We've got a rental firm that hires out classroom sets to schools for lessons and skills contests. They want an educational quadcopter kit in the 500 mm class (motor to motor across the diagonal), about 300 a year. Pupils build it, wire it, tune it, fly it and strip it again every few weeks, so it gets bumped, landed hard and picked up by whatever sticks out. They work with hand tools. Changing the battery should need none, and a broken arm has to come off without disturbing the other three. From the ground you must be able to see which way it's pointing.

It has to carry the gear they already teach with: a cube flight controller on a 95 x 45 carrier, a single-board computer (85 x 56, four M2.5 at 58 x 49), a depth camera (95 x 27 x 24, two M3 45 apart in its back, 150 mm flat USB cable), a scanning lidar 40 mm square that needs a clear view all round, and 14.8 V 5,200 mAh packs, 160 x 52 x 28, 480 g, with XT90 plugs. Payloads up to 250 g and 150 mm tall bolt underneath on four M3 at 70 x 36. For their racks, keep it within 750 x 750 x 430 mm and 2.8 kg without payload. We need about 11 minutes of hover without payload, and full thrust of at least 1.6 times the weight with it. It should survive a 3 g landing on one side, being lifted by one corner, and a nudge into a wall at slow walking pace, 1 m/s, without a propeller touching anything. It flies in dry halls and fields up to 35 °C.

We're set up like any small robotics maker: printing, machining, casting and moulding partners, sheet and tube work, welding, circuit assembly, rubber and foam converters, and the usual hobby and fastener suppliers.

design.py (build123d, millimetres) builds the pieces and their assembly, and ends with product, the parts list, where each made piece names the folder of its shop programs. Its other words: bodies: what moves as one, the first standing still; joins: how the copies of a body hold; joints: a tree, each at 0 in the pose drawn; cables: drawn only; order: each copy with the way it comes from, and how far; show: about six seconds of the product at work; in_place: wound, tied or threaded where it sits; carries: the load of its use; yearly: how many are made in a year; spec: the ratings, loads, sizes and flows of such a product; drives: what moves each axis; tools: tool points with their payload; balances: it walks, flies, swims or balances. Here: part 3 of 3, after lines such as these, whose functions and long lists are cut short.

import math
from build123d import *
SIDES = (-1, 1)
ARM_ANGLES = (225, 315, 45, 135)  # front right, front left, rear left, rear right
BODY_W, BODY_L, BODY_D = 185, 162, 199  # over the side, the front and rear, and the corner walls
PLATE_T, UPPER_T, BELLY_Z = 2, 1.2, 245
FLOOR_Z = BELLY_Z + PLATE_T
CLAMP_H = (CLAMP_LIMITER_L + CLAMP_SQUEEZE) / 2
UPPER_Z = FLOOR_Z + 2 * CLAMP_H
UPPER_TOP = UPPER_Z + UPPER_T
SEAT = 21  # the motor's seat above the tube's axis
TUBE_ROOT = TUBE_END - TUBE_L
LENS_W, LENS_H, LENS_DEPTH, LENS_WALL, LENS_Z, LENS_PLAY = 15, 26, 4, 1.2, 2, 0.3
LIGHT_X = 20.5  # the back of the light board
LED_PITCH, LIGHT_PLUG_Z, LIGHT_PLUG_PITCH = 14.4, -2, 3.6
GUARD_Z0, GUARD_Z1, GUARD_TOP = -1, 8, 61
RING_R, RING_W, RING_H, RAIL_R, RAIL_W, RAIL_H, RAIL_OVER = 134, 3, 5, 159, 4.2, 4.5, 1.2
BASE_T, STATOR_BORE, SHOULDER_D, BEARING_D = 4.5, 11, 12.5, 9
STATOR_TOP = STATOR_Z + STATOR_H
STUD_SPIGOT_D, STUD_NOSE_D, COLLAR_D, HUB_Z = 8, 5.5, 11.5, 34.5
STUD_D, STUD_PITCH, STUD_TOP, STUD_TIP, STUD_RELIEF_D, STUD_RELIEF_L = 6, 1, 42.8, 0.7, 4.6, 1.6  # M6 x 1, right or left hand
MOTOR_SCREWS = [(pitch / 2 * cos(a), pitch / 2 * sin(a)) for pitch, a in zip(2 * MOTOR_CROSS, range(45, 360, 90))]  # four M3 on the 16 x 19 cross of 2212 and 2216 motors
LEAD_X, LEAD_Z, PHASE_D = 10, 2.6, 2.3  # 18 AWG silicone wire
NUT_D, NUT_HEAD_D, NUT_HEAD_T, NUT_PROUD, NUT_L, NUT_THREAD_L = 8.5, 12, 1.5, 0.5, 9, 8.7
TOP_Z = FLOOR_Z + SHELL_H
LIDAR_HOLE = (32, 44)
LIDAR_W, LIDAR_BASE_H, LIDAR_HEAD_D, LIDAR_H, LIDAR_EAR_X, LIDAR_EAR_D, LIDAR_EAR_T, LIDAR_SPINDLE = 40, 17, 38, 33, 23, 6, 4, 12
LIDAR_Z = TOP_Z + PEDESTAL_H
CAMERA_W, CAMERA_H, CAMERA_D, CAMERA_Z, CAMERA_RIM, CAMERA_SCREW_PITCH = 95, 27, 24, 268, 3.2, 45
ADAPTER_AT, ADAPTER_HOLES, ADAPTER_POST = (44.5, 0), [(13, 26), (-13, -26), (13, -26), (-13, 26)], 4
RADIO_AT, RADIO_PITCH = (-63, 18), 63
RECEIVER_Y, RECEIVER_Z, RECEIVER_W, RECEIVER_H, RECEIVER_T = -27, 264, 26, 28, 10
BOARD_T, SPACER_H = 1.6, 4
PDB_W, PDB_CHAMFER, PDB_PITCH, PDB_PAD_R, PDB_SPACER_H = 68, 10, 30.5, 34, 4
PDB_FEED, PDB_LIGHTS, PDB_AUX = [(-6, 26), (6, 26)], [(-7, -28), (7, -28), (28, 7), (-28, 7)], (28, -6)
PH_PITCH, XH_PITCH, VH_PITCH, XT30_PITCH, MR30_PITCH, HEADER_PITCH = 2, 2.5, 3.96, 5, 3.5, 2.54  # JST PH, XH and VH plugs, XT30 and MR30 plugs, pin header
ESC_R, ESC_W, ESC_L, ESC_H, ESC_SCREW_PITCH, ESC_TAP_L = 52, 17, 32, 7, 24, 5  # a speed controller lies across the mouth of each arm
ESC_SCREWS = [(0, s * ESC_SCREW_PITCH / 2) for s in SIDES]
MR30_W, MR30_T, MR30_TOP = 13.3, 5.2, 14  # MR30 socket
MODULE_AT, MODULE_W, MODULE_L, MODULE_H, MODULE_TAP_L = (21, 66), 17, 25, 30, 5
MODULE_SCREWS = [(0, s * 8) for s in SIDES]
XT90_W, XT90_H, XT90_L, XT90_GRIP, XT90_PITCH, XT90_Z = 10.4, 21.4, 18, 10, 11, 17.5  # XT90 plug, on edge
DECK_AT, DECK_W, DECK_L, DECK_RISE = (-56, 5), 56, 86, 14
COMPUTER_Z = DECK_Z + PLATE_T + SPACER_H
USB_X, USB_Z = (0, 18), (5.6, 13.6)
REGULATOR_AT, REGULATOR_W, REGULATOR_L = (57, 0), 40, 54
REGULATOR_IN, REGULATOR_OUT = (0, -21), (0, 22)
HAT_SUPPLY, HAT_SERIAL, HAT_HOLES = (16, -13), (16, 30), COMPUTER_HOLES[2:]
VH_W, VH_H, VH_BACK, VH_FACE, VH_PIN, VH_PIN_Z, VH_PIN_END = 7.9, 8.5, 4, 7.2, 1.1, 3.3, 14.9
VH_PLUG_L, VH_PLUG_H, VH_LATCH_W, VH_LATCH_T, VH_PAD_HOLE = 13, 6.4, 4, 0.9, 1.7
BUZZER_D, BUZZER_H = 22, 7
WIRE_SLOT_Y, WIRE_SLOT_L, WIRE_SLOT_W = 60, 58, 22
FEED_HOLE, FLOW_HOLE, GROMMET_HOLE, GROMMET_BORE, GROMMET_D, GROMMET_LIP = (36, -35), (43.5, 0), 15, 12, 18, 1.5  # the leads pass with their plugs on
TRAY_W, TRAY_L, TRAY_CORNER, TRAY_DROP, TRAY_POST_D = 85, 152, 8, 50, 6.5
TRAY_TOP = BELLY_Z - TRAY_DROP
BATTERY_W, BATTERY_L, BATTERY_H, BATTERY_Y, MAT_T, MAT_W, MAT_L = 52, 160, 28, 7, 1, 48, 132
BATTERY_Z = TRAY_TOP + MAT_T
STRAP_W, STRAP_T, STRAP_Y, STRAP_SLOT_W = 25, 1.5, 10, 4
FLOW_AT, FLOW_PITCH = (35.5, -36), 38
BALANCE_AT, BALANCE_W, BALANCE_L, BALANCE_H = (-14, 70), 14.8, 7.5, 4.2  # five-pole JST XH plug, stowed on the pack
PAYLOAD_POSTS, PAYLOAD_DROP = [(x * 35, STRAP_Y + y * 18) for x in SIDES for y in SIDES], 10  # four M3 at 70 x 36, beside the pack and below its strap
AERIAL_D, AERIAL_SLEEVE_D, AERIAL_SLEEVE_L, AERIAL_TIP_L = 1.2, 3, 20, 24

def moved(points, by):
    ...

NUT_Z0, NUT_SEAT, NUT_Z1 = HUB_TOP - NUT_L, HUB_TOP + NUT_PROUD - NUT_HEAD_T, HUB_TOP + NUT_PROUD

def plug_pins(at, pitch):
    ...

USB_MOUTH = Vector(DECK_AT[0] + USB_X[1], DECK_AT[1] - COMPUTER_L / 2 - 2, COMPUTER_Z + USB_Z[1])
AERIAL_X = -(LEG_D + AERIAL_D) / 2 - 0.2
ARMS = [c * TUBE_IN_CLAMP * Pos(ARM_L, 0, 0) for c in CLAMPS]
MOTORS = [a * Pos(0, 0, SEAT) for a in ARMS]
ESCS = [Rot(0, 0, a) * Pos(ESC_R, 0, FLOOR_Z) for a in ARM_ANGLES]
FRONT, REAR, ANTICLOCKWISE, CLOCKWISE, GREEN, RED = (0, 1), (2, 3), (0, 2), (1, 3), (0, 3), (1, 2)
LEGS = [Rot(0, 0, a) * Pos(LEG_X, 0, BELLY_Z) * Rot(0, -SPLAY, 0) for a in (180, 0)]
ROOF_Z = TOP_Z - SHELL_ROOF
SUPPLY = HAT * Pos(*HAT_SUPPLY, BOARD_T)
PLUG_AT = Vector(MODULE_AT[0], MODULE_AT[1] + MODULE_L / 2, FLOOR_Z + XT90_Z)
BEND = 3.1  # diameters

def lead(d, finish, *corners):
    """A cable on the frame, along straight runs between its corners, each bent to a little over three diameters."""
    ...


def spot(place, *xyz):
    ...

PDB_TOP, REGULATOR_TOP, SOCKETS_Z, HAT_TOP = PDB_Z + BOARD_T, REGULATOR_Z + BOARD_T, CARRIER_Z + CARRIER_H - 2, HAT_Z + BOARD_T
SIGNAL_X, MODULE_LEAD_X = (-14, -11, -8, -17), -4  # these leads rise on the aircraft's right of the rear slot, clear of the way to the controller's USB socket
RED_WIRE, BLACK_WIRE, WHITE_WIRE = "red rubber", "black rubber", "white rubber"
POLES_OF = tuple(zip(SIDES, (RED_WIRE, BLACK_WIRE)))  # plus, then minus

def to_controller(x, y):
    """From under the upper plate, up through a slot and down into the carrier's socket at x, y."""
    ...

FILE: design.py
def dipole(start, along):
    """The end of an aerial: its sleeve, and the bare tip beyond."""
    middle = start + along * AERIAL_SLEEVE_L
    return lead(AERIAL_SLEEVE_D, BLACK_WIRE, start, middle), lead(AERIAL_D, BLACK_WIRE, middle, middle + along * AERIAL_TIP_L)


def arm_cables(k):
    arm, radial, esc = ARMS[k], Rot(0, 0, ARM_ANGLES[k]), ESCS[k]
    lead_z, bend, light_z, arch = SEAT + LEAD_Z, BEND * PHASE_D, LENS_Z + LIGHT_PLUG_Z, PDB_TOP + 26
    supply = [lead(3, colour, spot(radial, PDB_PAD_R, s * XT30_PITCH / 2, PDB_TOP), spot(radial, PDB_PAD_R, s * XT30_PITCH / 2, arch), spot(esc, 0, 12 * s, arch - FLOOR_Z), spot(esc, 0, 12 * s, ESC_H)) for s, colour in POLES_OF]
    phases = [lead(PHASE_D, BLACK_WIRE, spot(esc, 0, s * MR30_PITCH, MR30_TOP - 1), spot(esc, 0, s * MR30_PITCH, CLAMP_H - 1), spot(arm, TUBE_ROOT + 20, s * PHASE_D, 0), spot(arm, -20, s * PHASE_D, lead_z - 2 * bend),
                   spot(arm, LEAD_X + bend, s * PHASE_D, lead_z - 2 * bend), spot(arm, LEAD_X + bend, s * PHASE_D, lead_z), spot(arm, LEAD_X, s * PHASE_D, lead_z)) for s in (-1, 0, 1)]
    signal = lead(1.6, WHITE_WIRE, spot(esc, -6, 0, ESC_H), spot(esc, -6, 0, 2 * CLAMP_H - 7), *to_controller(SIGNAL_X[k], 39))
    light = [lead(1, colour, (*pin, PDB_TOP), (*pin, arch + 3 + 0.6 * s), spot(arm, TUBE_ROOT - 14, -3, 15 + 0.6 * s), spot(arm, TUBE_ROOT - 2, -3, 9 + 0.6 * s), spot(arm, TUBE_ROOT + 30, -5, 6 + 0.6 * s),
                  spot(arm, -60, -6, light_z + 0.6 * s), spot(arm, 5, s * LIGHT_PLUG_PITCH / 2, light_z), spot(arm, LIGHT_X, s * LIGHT_PLUG_PITCH / 2, light_z))
             for (s, colour), pin in zip(POLES_OF, plug_pins(PDB_LIGHTS[k], PH_PITCH))]
    return [*supply, *phases, signal, *light]


def body_cables():
    rear, pack, plug, module_top = BATTERY_Y + BATTERY_L / 2, BATTERY_Z + BATTERY_H / 2, PLUG_AT.Y + XT90_L, FLOOR_Z + MODULE_H
    module_front, feed_z, balance_z = MODULE_AT[1] - MODULE_L / 2, PDB_TOP + 15, BATTERY_Z + BATTERY_H + BALANCE_H / 2
    feed, out = moved(plug_pins(REGULATOR_IN, XH_PITCH), REGULATOR_AT), moved(plug_pins(REGULATOR_OUT, VH_PITCH), REGULATOR_AT)
    serial, usb, flow = moved([HAT_SERIAL], DECK_AT)[0], (DECK_AT[0] + USB_X[0], COMPUTER_Z + USB_Z[0]), TRAY_TOP - PLATE_T - 2
    wall, under, (left, right) = BODY_W / 2, RECEIVER_Z - RECEIVER_H / 2, LEGS[::-1]
    cables = []
    for (s, colour), pad, aux, inlet, outlet in zip(POLES_OF, PDB_FEED, plug_pins(PDB_AUX, XH_PITCH), feed, out):
        x, hole, piezo = MODULE_AT[0] + 3.6 * s, (FEED_HOLE[0] + 1.2 * s, FEED_HOLE[1]), 0.6 * s
        crimp, across = spot(SUPPLY, -s * VH_PITCH / 2, VH_FACE + VH_PLUG_L, VH_PIN_Z), outlet[1] + 3 - 1.2 * s
        loop, pole = plug + 16 + 3 * s, PLUG_AT.Z + s * XT90_PITCH / 2
        cables += [lead(4, colour, (x - 6, rear, pack), (x - 6, loop, pack), (PLUG_AT.X, loop, pole), (PLUG_AT.X, plug, pole)),
                   lead(4, colour, (x, module_front, feed_z), (x, module_front - 7, feed_z), (*pad, feed_z), (*pad, PDB_TOP)),
                   lead(1.6, colour, (*aux, PDB_TOP), (*aux, PDB_TOP + 23 + s), (*hole, PDB_TOP + 27 + s), (*hole, REGULATOR_TOP + 17 - s), (*inlet, REGULATOR_TOP + 17 - s), (*inlet, REGULATOR_TOP)),
                   lead(2.2, colour, (*outlet, REGULATOR_TOP), (*outlet, crimp.Z + 2), (30, across, crimp.Z + 2), (crimp.X, across, crimp.Z), crimp),
                   lead(1, colour, (DECK_AT[0] + BUZZER_D / 2, DECK_AT[1] + piezo, UPPER_TOP + 3), (piezo - 25, DECK_AT[1] + piezo, UPPER_TOP + 3), (piezo - 25, -39 + piezo, SOCKETS_Z + 8),
                        (-13, -39 + piezo, SOCKETS_Z + 8), (-13, -39 + piezo, SOCKETS_Z))]
    for k in range(-2, 3):  # the balance lead: both ends of the pack, and the joints of its four cells
        x = BALANCE_AT[0] + k * XH_PITCH
        cables += [lead(1.2, RED_WIRE if k == 2 else BLACK_WIRE, (x, rear, pack + 6), (x, rear + 6, pack + 6), (x, rear + 6, balance_z), (x, BALANCE_AT[1] + BALANCE_L / 2, balance_z))]
    for s in (-1, 0, 1):  # the lidar's supply, return and data: from its right side, round its back and down through the grommet
        x, y, step = LIDAR_HOLE[0], LIDAR_HOLE[1] + 1.2 * s, 1.2 * s
        cables += [lead(1.2, BLACK_WIRE, (-LIDAR_W / 2, 8 - step, LIDAR_Z + 4), (-29 - step, 8 - step, LIDAR_Z + 4), (-29 - step, 28 + step, LIDAR_Z + 2), (12, 34 + step, TOP_Z + 7), (x, y, TOP_Z + 7),
                        (x, y, ROOF_Z - 8 - step), (ADAPTER_AT[0] - 3, 29, ROOF_Z - 8 - step))]
    hanging, lying = spot(left, AERIAL_X - 2, 0, -110), spot(right, AERIAL_X - 2, 1, -96)
    return cables + [  # the leads of the shell's modules are long enough to lift it clear of their plugs
        lead(2, BLACK_WIRE, (*MODULE_AT, module_top), (*MODULE_AT, module_top + 7), (MODULE_LEAD_X, WIRE_SLOT_Y + 2, module_top + 7), (MODULE_LEAD_X, WIRE_SLOT_Y + 2, SOCKETS_Z + 14), (0, 27, SOCKETS_Z + 14), (0, 27, SOCKETS_Z)),
        lead(1.6, WHITE_WIRE, (*serial, HAT_TOP), (*serial, HAT_TOP + 13), (-13, 30, HAT_TOP + 13), (-13, 30, SOCKETS_Z + 12), (-13, 27, SOCKETS_Z + 4), (-13, 27, SOCKETS_Z)),
        lead(1.6, WHITE_WIRE, (RADIO_AT[0] + 10, -8, ROOF_Z - 2), (-42, -8, ROOF_Z - 2), (-30, -12, ROOF_Z - 9), (20, -12, ROOF_Z - 9), (20, -27, ROOF_Z - 9), (-13, -27, ROOF_Z - 9), (-13, -27, SOCKETS_Z)),
        lead(3, BLACK_WIRE, (ADAPTER_AT[0], -29, ROOF_Z - 7), (ADAPTER_AT[0], -68, ROOF_Z - 10), (-15, -68, usb[1]), (usb[0], -68, usb[1]), (usb[0], USB_MOUTH.Y + 8, usb[1])),
        lead(1.6, WHITE_WIRE, (wall, RECEIVER_Y, RECEIVER_Z), (wall - 6, RECEIVER_Y, RECEIVER_Z), (wall - 6, RECEIVER_Y, SOCKETS_Z + 16), (60, -44, SOCKETS_Z + 16), (13, -39, SOCKETS_Z + 16), (13, -39, SOCKETS_Z)),
        lead(1.6, BLACK_WIRE, (FLOW_AT[0] + 5.5, FLOW_AT[1] + 9, flow), (48, FLOW_AT[1] + 9, flow), (*FLOW_HOLE, BELLY_Z - 12), (*FLOW_HOLE, FLOOR_Z + 10), (40, -12, UPPER_Z - 8), (15, -15, UPPER_Z - 12), *to_controller(0, -39)),
        lead(AERIAL_D, BLACK_WIRE, (wall + 5, RECEIVER_Y - 6, under), (wall + 5, RECEIVER_Y - 6, BELLY_Z - 8), (60, -42, BELLY_Z - 16), spot(left, AERIAL_X, -8, -66), spot(left, AERIAL_X, 0, -76),
             spot(left, AERIAL_X, 0, -100), hanging + (0, 0, 4), hanging),
        *dipole(hanging, BELOW),
        lead(AERIAL_D, BLACK_WIRE, (wall + 5, RECEIVER_Y + 6, under), (wall + 5, RECEIVER_Y + 6, BELLY_Z - 6), (-58, -20, BELLY_Z - 8), spot(right, AERIAL_X - 3, 6, -52), spot(right, AERIAL_X, 0, -64),
             spot(right, AERIAL_X, 0, -86), lying),
        *dipole(lying, (spot(right, -5, 11, -140) - lying).normalized()),
    ]


# ======== Product

def names(piece, first, count=1):
    return [f"{piece}-{n}" for n in range(first, first + count)]


def of_arm(k, piece, count=1):
    return names(piece, count * k + 1, count)


def kind(k, piece, *kinds):
    """The copy on arm k of a piece that comes in two colours or hands."""
    return next(f"{word} {piece}-{arms.index(k) + 1}" for word, arms in kinds if k in arms)


ENDS, HANDS, TURNS, COLOURS = (("Front", FRONT), ("Rear", REAR)), (("Right hand", ANTICLOCKWISE), ("Left hand", CLOCKWISE)), (("Anticlockwise", ANTICLOCKWISE), ("Clockwise", CLOCKWISE)), (("Green", GREEN), ("Red", RED))
ROTORS = ("front right rotor", "front left rotor", "rear left rotor", "rear right rotor")
ABOVE, BELOW = Vector(0, 0, 1), Vector(0, 0, -1)


def way(place, *xyz):
    return spot(place, *xyz) - place.position


def put(copies, direction=None, travel=30):
    copies = [copies] if isinstance(copies, str) else copies
    return {"put": copies} if direction is None else {"put": copies, "from": list(direction), "travel": travel}


def group(name, *steps):
    return {"group": name, "steps": list(steps)}


def bell_copies(k):
    return [f"{piece}-{k + 1}" for piece in ("Rotor cap", "Rotor can", "Magnet set", "Motor shaft")] + [kind(k, "stud", *HANDS)]


def propeller_copies(k):
    return [kind(k, "propeller", *TURNS), kind(k, "hub nut", *HANDS)]

def leg_joins(k):
    n = k + 1
    return [[f"Leg socket-{n}", f"Leg tube-{n}", "clamp"], *[[f"Tee-{n}", f"{tube} tube-{n}", "clamp"] for tube in ("Leg", "Skid")],
            *[[part, f"Skid tube-{n}", "press"] for part in (f"Front sleeve-{n}", f"Rear sleeve-{n}", f"Skid cap-{n}", f"Skid cap-{n + 2}")], *[[tie, f"Leg tube-{n}", "tie"] for tie in of_arm(k, "Cable tie", 2)]]


def arm_steps(k):
    """The motor's and the light's plugs are fed through the tube, and go into their sockets while the centre is open."""
    n, up, out = k + 1, way(ARMS[k], 0, 0, 1), way(ARMS[k], 1, 0, 0)
    return [group(f"seat {n}", put(kind(k, "mount top", *ENDS)), put(of_arm(k, "Seat limiter", 4), -up)),
            group(f"motor {n}", put([f"{piece}-{n}" for piece in ("Motor base", "Stator core", "Stator winding")] + bell_copies(k)), put(f"@seat {n}", -up), put(of_arm(k, "Motor screw", 4), -up)),
            group(f"light {n}", put(kind(k, "lens", *COLOURS)), put(kind(k, "light board", *COLOURS), -out)),
            group(f"arm {n}", put(f"Arm tube-{n}"), put(kind(k, "mount bottom", *ENDS), -up, 40), put(f"@light {n}", up, 40), put(f"@motor {n}", up, 40),
                  put(kind(k, "guard", *ENDS), -up, 90), put(of_arm(k, "Mount screw", 4), up), put(of_arm(k, "Mount nut", 4), -up), put(f"Arm clamp-{n}", BELOW), put(f"Arm clamp-{n + 4}", ABOVE)),
            put(f"@arm {n}", ABOVE, 50), put(of_arm(k, "Clamp limiter", 4), ABOVE, 50), put(of_arm(k, "Clamp washer", 2), ABOVE), put(of_arm(k, "Clamp screw", 2), ABOVE, 60), put(of_arm(k, "Clamp nut", 2), BELOW, 12)]


def leg_steps(k):
    n, up, out, side = k + 1, way(LEGS[k], 0, 0, 1), way(LEGS[k], 1, 0, 0), way(LEGS[k], 0, 1, 0)
    return group(f"leg {n}", put(f"Tee-{n}"), put(f"Skid tube-{n}", side, 170), put(f"Leg tube-{n}", up, 40), put(of_arm(k, "Tee nut", 2), -out), put(of_arm(k, "Tee screw", 2), out),
                 put(f"Front sleeve-{n}", (0, -1, 0), 120), put(f"Rear sleeve-{n}", (0, 1, 0), 120), put(f"Skid cap-{n}", (0, -1, 0)), put(f"Skid cap-{n + 2}", (0, 1, 0)),
                 put(f"Leg socket-{n}", up, 40), put(of_arm(k, "Pinch screw", 2), side))


def made(folder, material, finish, **more):
    return {"folder": folder, "material": material, "finish": finish, **more}


def unit(name, finish, grams, **more):
    return {"bought": name, "finish": finish, "grams": grams, **more}


def standard(name, finish="stainless steel"):
    return {"bought": name, "finish": finish}


def thread(d, points, z0, z1, male=False):
    return [{"male": male, "d": d, "pitch": {2: 0.4, 2.5: 0.45, 3: 0.5, STUD_D: STUD_PITCH}[d], "from": [x, y, z0], "to": [x, y, z1]} for x, y in points]


ORANGE, BLACK, CARBON, DARK_METAL = "#c4502c plastic", "#17181a plastic", "#202224 plastic", "#141416 anodised aluminium"
SHEET, LAMINATE, NYLON, ALUMINIUM = "aluminium 7075-T6", "phenolic laminate", "PA6-GF30", "aluminium 6061-T6"
STUD_THREAD, NUT_THREAD = thread(STUD_D, [(0, 0)], STUD_TOP, HUB_Z + STUD_RELIEF_L, True), thread(STUD_D, [(0, 0)], NUT_Z0, NUT_Z0 + NUT_THREAD_L)
MOTOR = "brushless outrunner motor 2216, 800 rpm/V, 14.8 V 200 W, balanced, M3 holes at 16 x 19, with MR30 plug and M6 stud, sold in pairs of right and left hand"
PROPELLER = "self-tightening propeller 11 x 4.7, glass-filled nylon, balanced, for 10,000 rpm, sold in pairs of right and left hand"
BATTERY = "lithium polymer battery 4S 14.8 V 5200 mAh 35C with XT90 and balance leads"
LIDAR, DEPTH_CAMERA, CONTROLLER = "360 degree scanning lidar with its motor, 12 m, 5 V 0.9 W", "stereo depth camera, USB 3, 5 V 2.5 W", "flight controller, cube on carrier board, 5 V 2.5 W"

product = {
    "name": "Educational quadcopter kit, 500 mm class",
    "yearly": 300,
    "pieces": {
        "Lower plate": made("lower_plate", SHEET, DARK_METAL),
        "Upper plate": made("upper_plate", SHEET, DARK_METAL),
        "Computer deck": made("computer_deck", LAMINATE, CARBON),
        "Battery tray": made("battery_tray", LAMINATE, CARBON),
        "Arm clamp": made("arm_clamp", NYLON, ORANGE),
        "Front mount top": made("mount_top", NYLON, ORANGE),
        "Rear mount top": made("mount_top", NYLON, BLACK),
        "Front mount bottom": made("mount_bottom", NYLON, ORANGE),
        "Rear mount bottom": made("mount_bottom", NYLON, BLACK),
        "Front guard": made("guard", NYLON, ORANGE),
        "Rear guard": made("guard", NYLON, BLACK),
        "Green lens": made("lens", "PC", "#20f0a0 plastic"),
        "Red lens": made("lens", "PC", "#ff1828 plastic"),
        "Green light board": made("green_light_board", "FR4", "white plastic"),
        "Red light board": made("red_light_board", "FR4", "white plastic"),
        "Distribution board": made("distribution_board", "FR4", "green plastic"),
        "Regulator board": made("regulator_board", "FR4", "green plastic"),
        "Header board": made("header_board", "FR4", "green plastic"),
        "Shell": made("shell", "ASA", "#1f2124 plastic"),
        "Camera bracket": made("camera_bracket", "ASA", BLACK),
        "Lidar pedestal": made("lidar_pedestal", "ASA", BLACK),
        "Leg socket": made("leg_socket", ALUMINIUM, DARK_METAL),
        "Tee": made("tee", NYLON, BLACK),
        "Front sleeve": made("sleeve", "foam", "#e08a22 foam"),
        "Rear sleeve": made("sleeve", "foam", "#141416 foam"),
        "Battery mat": made("battery_mat", "rubber EPDM", "black rubber"),
        "Damping pad": made("damping_pad", "foam", "#141416 foam"),
        "Arm tube": unit("oblong carbon fibre tube 20 x 30 x 1, supplied cut to 202 and cross-drilled", CARBON, 26, material="carbon fibre"),
        "Leg tube": unit("carbon fibre tube 16 x 14, cut to 223", CARBON, 16.3, material="carbon fibre"),
        "Skid tube": unit("carbon fibre tube 10 x 8, cut to 270", CARBON, 11.8, material="carbon fibre"),
        "Skid cap": unit("push-on rubber end cap for a 10 tube", "black rubber", 1, material="rubber EPDM"),
        "Motor base": unit(MOTOR, DARK_METAL, 10, threads=thread(3, MOTOR_SCREWS, 0, BASE_T)),
        "Stator core": unit(MOTOR, "steel", 19),
        "Stator winding": unit(MOTOR, "copper", 11),
        "Magnet set": unit(MOTOR, "nickel", 9),
        "Rotor can": unit(MOTOR, "#141416 paint", 13),
        "Rotor cap": unit(MOTOR, DARK_METAL, 3.5),
        "Motor shaft": unit(MOTOR, "stainless steel", 3),
        "Right hand stud": unit(MOTOR, "aluminium", 1.5, threads=STUD_THREAD),
        "Left hand stud": unit(MOTOR, DARK_METAL, 1.5, threads=STUD_THREAD),
        "Anticlockwise propeller": unit(PROPELLER, "#2c2f30 plastic", 16, material=NYLON),
        "Clockwise propeller": unit(PROPELLER, "#2c2f30 plastic", 16, material=NYLON),
        "Right hand hub nut": unit(PROPELLER, "aluminium", 1.3, threads=NUT_THREAD),
        "Left hand hub nut": unit(PROPELLER, DARK_METAL, 1.3, threads=NUT_THREAD),
        "Speed controller": unit("brushless speed controller 30 A, 14.8 V, in an aluminium case, with current limit, XT30 plug and MR30 socket", "aluminium", 12, threads=thread(2.5, ESC_SCREWS, 0, ESC_TAP_L)),
        "Controller carrier": unit(CONTROLLER, BLACK, 40),
        "Controller cube": unit(CONTROLLER, "#f07818 paint", 33),
        "Computer": unit("single-board computer 85 x 56 with fan cooler and microSD card, 5 V 12 W", "#1f7a3c plastic", 68),
        "Header socket": unit("pin socket 2 x 5, pitch 2.54, 3 A a contact", BLACK, 0.8),
        "Supply socket": unit("JST VH side-entry header B2PS-VH, two poles, 10 A", "white plastic", 0.7, material="PA6"),
        "Supply plug": unit("JST VH latching plug VHR-2N with crimp contacts for 18 AWG, 10 A", "white plastic", 0.7, material="PA6"),
        "Power module": unit("power module with XT90 socket, current sensor 100 A and 5 V 3 A supply", BLACK, 28, threads=thread(3, MODULE_SCREWS, 0, MODULE_TAP_L)),
        "Receiver": unit("radio control receiver 2.4 GHz with two aerials, 5 V 0.4 W, on hook and loop tape", BLACK, 10),
        "Telemetry radio": unit("telemetry radio module 2.4 GHz, 5 V 0.5 W", "#1c3f8f plastic", 12, threads=thread(2.5, [(0, s * RADIO_PITCH / 2) for s in SIDES], 0, -4)),
        "Buzzer": unit("piezo buzzer 5 V 0.1 W, on foam tape", BLACK, 3),
        "Flow module": unit("optical flow and range sensor, CAN, 5 V 0.3 W", "#1c3f8f plastic", 3, threads=thread(2, [(0, s * FLOW_PITCH / 2) for s in SIDES], 0, -4)),
        "Lidar base": unit(LIDAR, "#0c0c0e plastic", 27),
        "Lidar head": unit(LIDAR, "#141518 plastic", 15),
        "Lidar adapter": unit("USB serial adapter board, 5 V 0.1 W", "#1f7a3c plastic", 8, threads=thread(2.5, ADAPTER_HOLES[:2], 0, -ADAPTER_POST - BOARD_T)),
        "Camera case": unit(DEPTH_CAMERA, "aluminium", 68, threads=thread(3, [(s * CAMERA_SCREW_PITCH / 2, 0) for s in SIDES], 0, 5)),
        "Camera front": unit(DEPTH_CAMERA, "#1a1c1e plastic", 5),
        "Camera optics": unit(DEPTH_CAMERA, "#55585a plastic", 2),
        "Camera cable": unit("flat USB 3 cable, A to C, 150 long over its plugs", "#d8c21c plastic", 5, flexible=True),
        # A flight pack has no cut-off, which would stop the rotors in the air: the flight controller watches its voltage and current, and the charger its cells
        "Battery": unit(BATTERY, "#26272b plastic", 480),
        "Balance plug": unit(BATTERY, "white plastic", 0.5),
        "Battery plug": unit("XT90 plug", "#e8c020 plastic", 8),
        "Battery bumper": unit("self-adhesive oval bumper 41 x 21", "#b4b4ae rubber", 1, material="rubber"),
        "Battery strap": unit("hook and loop strap 25 x 250", "#141416 fabric", 5, material="fabric"),
        "Cable tie": unit("cable tie 2.5 x 100", "#1f62b0 plastic", 0.3, material="PA6"),
        "Tray standoff": unit("round aluminium standoff M3 x 50, female both ends", "#1668c0 paint", 3.6, material="aluminium", threads=thread(3, [(0, 0)], 0, 10) + thread(3, [(0, 0)], TRAY_DROP, TRAY_DROP - 10)),
        "Deck standoff": unit("hexagon aluminium standoff M3 x 14, female both ends", "aluminium", 0.8, material="aluminium", threads=thread(3, [(0, 0)], 0, DECK_RISE)),
        "Payload standoff": unit("hexagon aluminium standoff M3 x 10, female both ends", DARK_METAL, 0.6, material="aluminium", threads=thread(3, [(0, 0)], 0, PAYLOAD_DROP)),
        "Distribution spacer": unit("nylon spacer 3.2 x 6 x 4", "white plastic", 0.1, material="PA6"),
        "Board spacer": unit("nylon spacer 2.7 x 5 x 4", "white plastic", 0.1, material="PA6"),
        "Header spacer": unit("nylon spacer 2.7 x 5 x 11", "white plastic", 0.2, material="PA6"),
        "Clamp limiter": unit("round aluminium spacer 3.2 x 4.5 x 44", "aluminium", 0.93, material="aluminium"),
        "Seat limiter": unit("headed, knurled aluminium compression limiter for M3, 3.2 x 4.5 x 4", "aluminium", 0.12, material="aluminium"),
        "Roof grommet": unit("rubber grommet, bore 12, for a 15 hole in a 1.5 panel", "black rubber", 0.6, material="rubber"),
        "Grommet": unit("rubber grommet, bore 12, for a 15 hole in a 2 panel", "black rubber", 0.7, material="rubber"),
        "Upper grommet": unit("rubber grommet, bore 12, for a 15 hole in a 1.2 panel", "black rubber", 0.6, material="rubber"),
        "Insert": standard("INSERT M3x4", "brass"),
        # Screws in tapped holes and inserts take medium thread lock, a plastic-safe grade where they pass or enter the shell or the camera bracket; all others have lock nuts
        "Clamp screw": standard("ISO4762 M3x55"),
        "Clamp washer": standard("ISO7089 M3"),
        "Socket screw": standard("ISO4762 M3x8"),
        "Pinch screw": standard("ISO4762 M3x8", "blackened steel"),
        "Header screw": standard("ISO4762 M2.5x25"),
        "Mount screw": standard("ISO4762 M2.5x20"),
        "Lidar screw": standard("ISO4762 M2.5x18"),
        "Board screw": standard("ISO4762 M2.5x12"),
        "Tee screw": standard("ISO4762 M2.5x10", "blackened steel"),
        "Adapter screw": standard("ISO4762 M2.5x6"),
        "Module screw": standard("ISO4762 M2x5"),
        **{f"{place} screw": standard("ISO7380 M2.5x6") for place in ("Speed controller", "Radio")},
        "Distribution screw": standard("ISO7380 M3x12"),
        "Motor screw": standard("ISO7380 M3x8"),
        "Tray screw": standard("ISO7380 M3x8", "blackened steel"),
        **{f"{place} screw": standard("ISO7380 M3x6") for place in ("Deck", "Shell", "Bracket", "Camera", "Power module", "Payload")},
        **{f"{place} nut": standard("ISO10511 M3") for place in ("Clamp", "Distribution")},
        **{f"{place} nut": standard("ISO10511 M2.5") for place in ("Mount", "Tee", "Board", "Lidar")},
    },
    "bodies": {"frame": ["Lower plate-1"], **{rotor: bell_copies(k) + propeller_copies(k) for k, rotor in enumerate(ROTORS)}, "lidar head": ["Lidar head-1"]},
    "joins": [
        *[[kind(k, "light board", *COLOURS), kind(k, "lens", *COLOURS), "glue"] for k in range(4)],
        *[join for k in range(2) for join in leg_joins(k)],
        *[[limiter, kind(k, "mount top", *ENDS), "press"] for k in range(4) for limiter in of_arm(k, "Seat limiter", 4)],
        ["Header socket-1", "Header board-1", "solder"], ["Supply socket-1", "Header board-1", "solder"], ["Supply plug-1", "Supply socket-1", "snap"],
        *[[insert, "Shell-1", "press"] for insert in names("Insert", 1, 4)],
        *[[insert, "Camera bracket-1", "press"] for insert in names("Insert", 5, 2)],
        ["Damping pad-1", "Upper plate-1", "glue"], ["Controller carrier-1", "Damping pad-1", "glue"], ["Buzzer-1", "Upper plate-1", "glue"],
        ["Receiver-1", "Shell-1", "glue"], ["Battery mat-1", "Battery tray-1", "glue"], ["Battery bumper-1", "Battery-1", "glue"],
        ["Battery strap-1", "Battery-1", "tie"], ["Battery strap-1", "Battery tray-1", "tie"],
        ["Controller cube-1", "Controller carrier-1", "press"], ["Battery plug-1", "Power module-1", "press"], ["Camera cable-1", "Camera case-1", "press"], ["Camera cable-1", "Computer-1", "press"],
        ["Header socket-1", "Computer-1", "press"],
    ],
    "joints": [
        *[{"name": rotor, "type": "hinge", "on": "frame", "moves": rotor, "at": list(spot(MOTORS[k], 0, 0, STATOR_TOP / 2)), "axis": list(way(MOTORS[k], 0, 0, 1))} for k, rotor in enumerate(ROTORS)],
        {"name": "lidar", "type": "hinge", "on": "frame", "moves": "lidar head", "at": [0, 0, LIDAR_Z + LIDAR_BASE_H], "axis": [0, 0, 1]},
    ],
    # 800 rpm/V is 0.0119 N m an ampere: 0.16 N m at 14 A for good, 0.25 at 22 A for seconds. Hover with the payload takes 0.11 N m at 6,200 rpm.
    # The speed controllers are set to 22 A and 8,500 rpm at most, where a rotor lifts 12.7 N for 0.21 N m: together twice the weight.
    # They freewheel and never brake, so that the drive only ever tightens the propellers
    "drives": [
        *[{"joint": rotor, "by": [f"Stator core-{k + 1}", f"Magnet set-{k + 1}"], "rated": 0.16, "peak": 0.25, "speed": 51000, "brake": False} for k, rotor in enumerate(ROTORS)],
        {"joint": "lidar", "by": ["Lidar base-1", "Lidar head-1"], "rated": 0.002, "peak": 0.004, "speed": 3600, "brake": False},
    ],
    "tools": [{"on": "Battery tray-1", "at": [0, STRAP_Y, TRAY_TOP - PLATE_T - PAYLOAD_DROP], "payload_kg": 0.25}],
    "carries": [{"on": ["Battery tray-1"], "newtons": 23}, {"on": names("Arm clamp", 1, 4), "newtons": 58}],  # a landing at 3 g: battery and payload, and the rest of the airframe
    "balances": True,
    # Rails
    #   14.8 V (16.8 full), 25 A in hover and 88 A for seconds: battery > XT90 > power module > distribution board, in 12 AWG
    #   the four cells: five-wire balance lead > charger or cell checker
    #   5 V 3 A: power module > six-wire lead, with the voltage and current readings > flight controller
    #   5 V 5 A: distribution board, 3 A fuse > two wires > regulator board, 6 A fuse > two 18 AWG wires with a keyed, latched VH plug at each end > header board, surge diode > computer, 3.1 A on two pins a pole
    # Loads and inputs
    #   each motor, 22 A at most: three phase leads through the arm to a keyed MR30 socket on its 30 A speed controller, which is fed by two 16 AWG wires from an XT30 socket; signal lead to the controller's outputs
    #   each light, 30 mA: two wires from a fused plug on the distribution board, through the arm
    #   receiver, telemetry radio, flow module (CAN) and computer (serial, by a latched GH plug on the header board): one multi-core lead each to the flight controller; buzzer: two wires
    #   camera: the flat USB cable; lidar and its motor: three wires to the adapter, and USB to the computer
    #   No brakes, encoders or stop button: the radio's kill switch disarms the speed controllers, and the XT90 plug cuts everything
    "cables": [*[cable for k in range(4) for cable in arm_cables(k)], *body_cables()],
    "order": [
        put("Lower plate-1"), put("Grommet-1", ABOVE),
        put(names("Distribution screw", 1, 4), BELOW), put(names("Distribution spacer", 1, 4), ABOVE), put("Distribution board-1", ABOVE), put(names("Distribution nut", 1, 4), ABOVE),
        put("Power module-1", ABOVE), put(names("Power module screw", 1, 2), BELOW),
        *[step for k in range(4) for step in (put(f"Speed controller-{k + 1}", ABOVE), put(of_arm(k, "Speed controller screw", 2), BELOW))],
        *[step for k in range(2) for step in (leg_steps(k), put(f"@leg {k + 1}", BELOW), put(of_arm(k, "Socket screw", 4), ABOVE))],
        put(names("Tray standoff", 1, 4), BELOW), put(names("Tray screw", 1, 4), ABOVE),
        *[step for k in range(4) for step in arm_steps(k)],
        group("header", put("Header board-1"), put("Header socket-1", BELOW), put("Supply socket-1", ABOVE)),
        group("computer", put("Computer deck-1"), put(names("Deck standoff", 1, 4), BELOW), put(names("Deck screw", 1, 4), ABOVE), put(names("Board spacer", 1, 4), ABOVE), put("Computer-1", ABOVE),
              put(names("Header spacer", 1, 2), ABOVE), put("@header", ABOVE), put(names("Board screw", 1, 2) + names("Header screw", 1, 2), ABOVE), put(names("Board nut", 1, 4), BELOW)),
        group("upper deck", put("Upper plate-1"), put("Upper grommet-1", ABOVE), put(["Damping pad-1", "Buzzer-1"], ABOVE), put(names("Board spacer", 5, 4), ABOVE), put("Regulator board-1", ABOVE), put(names("Board screw", 3, 4), ABOVE),
              put(names("Board nut", 5, 4), BELOW), put(["Controller carrier-1", "Controller cube-1"], ABOVE), put("@computer", ABOVE), put(names("Deck screw", 5, 4), BELOW), put("Supply plug-1", (0, 1, 0), 12)),
        put("@upper deck", ABOVE), put(names("Clamp screw", 9, 6), ABOVE, 60), put(names("Clamp nut", 9, 6), BELOW, 12),
        put(names("Clamp screw", 15, 2), BELOW, 60), put(names("Clamp nut", 15, 2), ABOVE, 8.5),
        group("tray", put("Battery tray-1"), put("Battery mat-1", ABOVE), put("Flow module-1", BELOW), put(names("Module screw", 1, 2), ABOVE), put(names("Payload standoff", 1, 4), BELOW), put(names("Payload screw", 1, 4), ABOVE)),
        put("@tray", BELOW), put(names("Tray screw", 5, 4), BELOW),
        group("camera", put("Camera bracket-1"), put(names("Insert", 5, 2), (0, 1, 0)), put(["Camera case-1", "Camera front-1", "Camera optics-1"], (0, -1, 0)), put(names("Camera screw", 1, 2), (0, 1, 0))),
        group("shell", put("Shell-1"), put("Roof grommet-1", ABOVE), put(names("Insert", 1, 4), BELOW), put("@camera", (0, -1, 0)), put(names("Bracket screw", 1, 2), (0, 1, 0), 10),
              put("Lidar pedestal-1", ABOVE), put(["Lidar base-1", "Lidar head-1"], ABOVE), put(names("Lidar screw", 1, 2), ABOVE), put(names("Lidar nut", 1, 2), BELOW),
              put(["Lidar adapter-1", "Telemetry radio-1"], BELOW, 110), put(names("Adapter screw", 1, 2) + names("Radio screw", 1, 2), ABOVE)),
        put("@shell", ABOVE, 110), put(names("Shell screw", 1, 4), BELOW, 10), put("Receiver-1", (1, 0, 0)),
        # Its USB-A end, like the leads of the shell's modules, is plugged in before the shell comes down; only the other end is threaded now
        {"put": ["Camera cable-1"], "in_place": "threaded"},
        {"put": names("Cable tie", 1, 4), "in_place": "tied"},
        *[put(propeller_copies(k), way(ARMS[k], 0, 0, 1)) for k in range(4)],
        put(["Battery-1", "Balance plug-1"], (0, 1, 0), 180), put("Battery bumper-1", (0, -1, 0)),
        {"put": ["Battery strap-1"], "in_place": "threaded"},
        put("Battery plug-1", (0, 1, 0)),
    ],
    "show": [
        {"light": True, "seconds": 0.5},
        {"move": {"lidar": 360}, "seconds": 1},
        {"move": {"lidar": 720, **{rotor: 360 if k in ANTICLOCKWISE else -360 for k, rotor in enumerate(ROTORS)}}, "seconds": 1.5},
        {"move": {"lidar": 1800, **{rotor: 2520 if k in ANTICLOCKWISE else -2520 for k, rotor in enumerate(ROTORS)}}, "seconds": 3, "steady": True},
    ],
    "spec": {"grams": 2500, "size": [671, 671, 387], "volts": 14.8, "watts": 340, "run_hours": 0.19,
             "loads": [{"on": "Motor base-1", "newtons": 17, "way": list(way(MOTORS[0], 0, 0, 1)), "at": list(MOTORS[0].position)},  # full thrust and a third more; the four arms are alike
                       {"on": "Front guard-1", "newtons": 25, "way": list(ABOVE), "at": list(spot(ARMS[0], RAIL_R, 0, GUARD_TOP - RAIL_H))}]},  # the aircraft, picked up by one rail
}
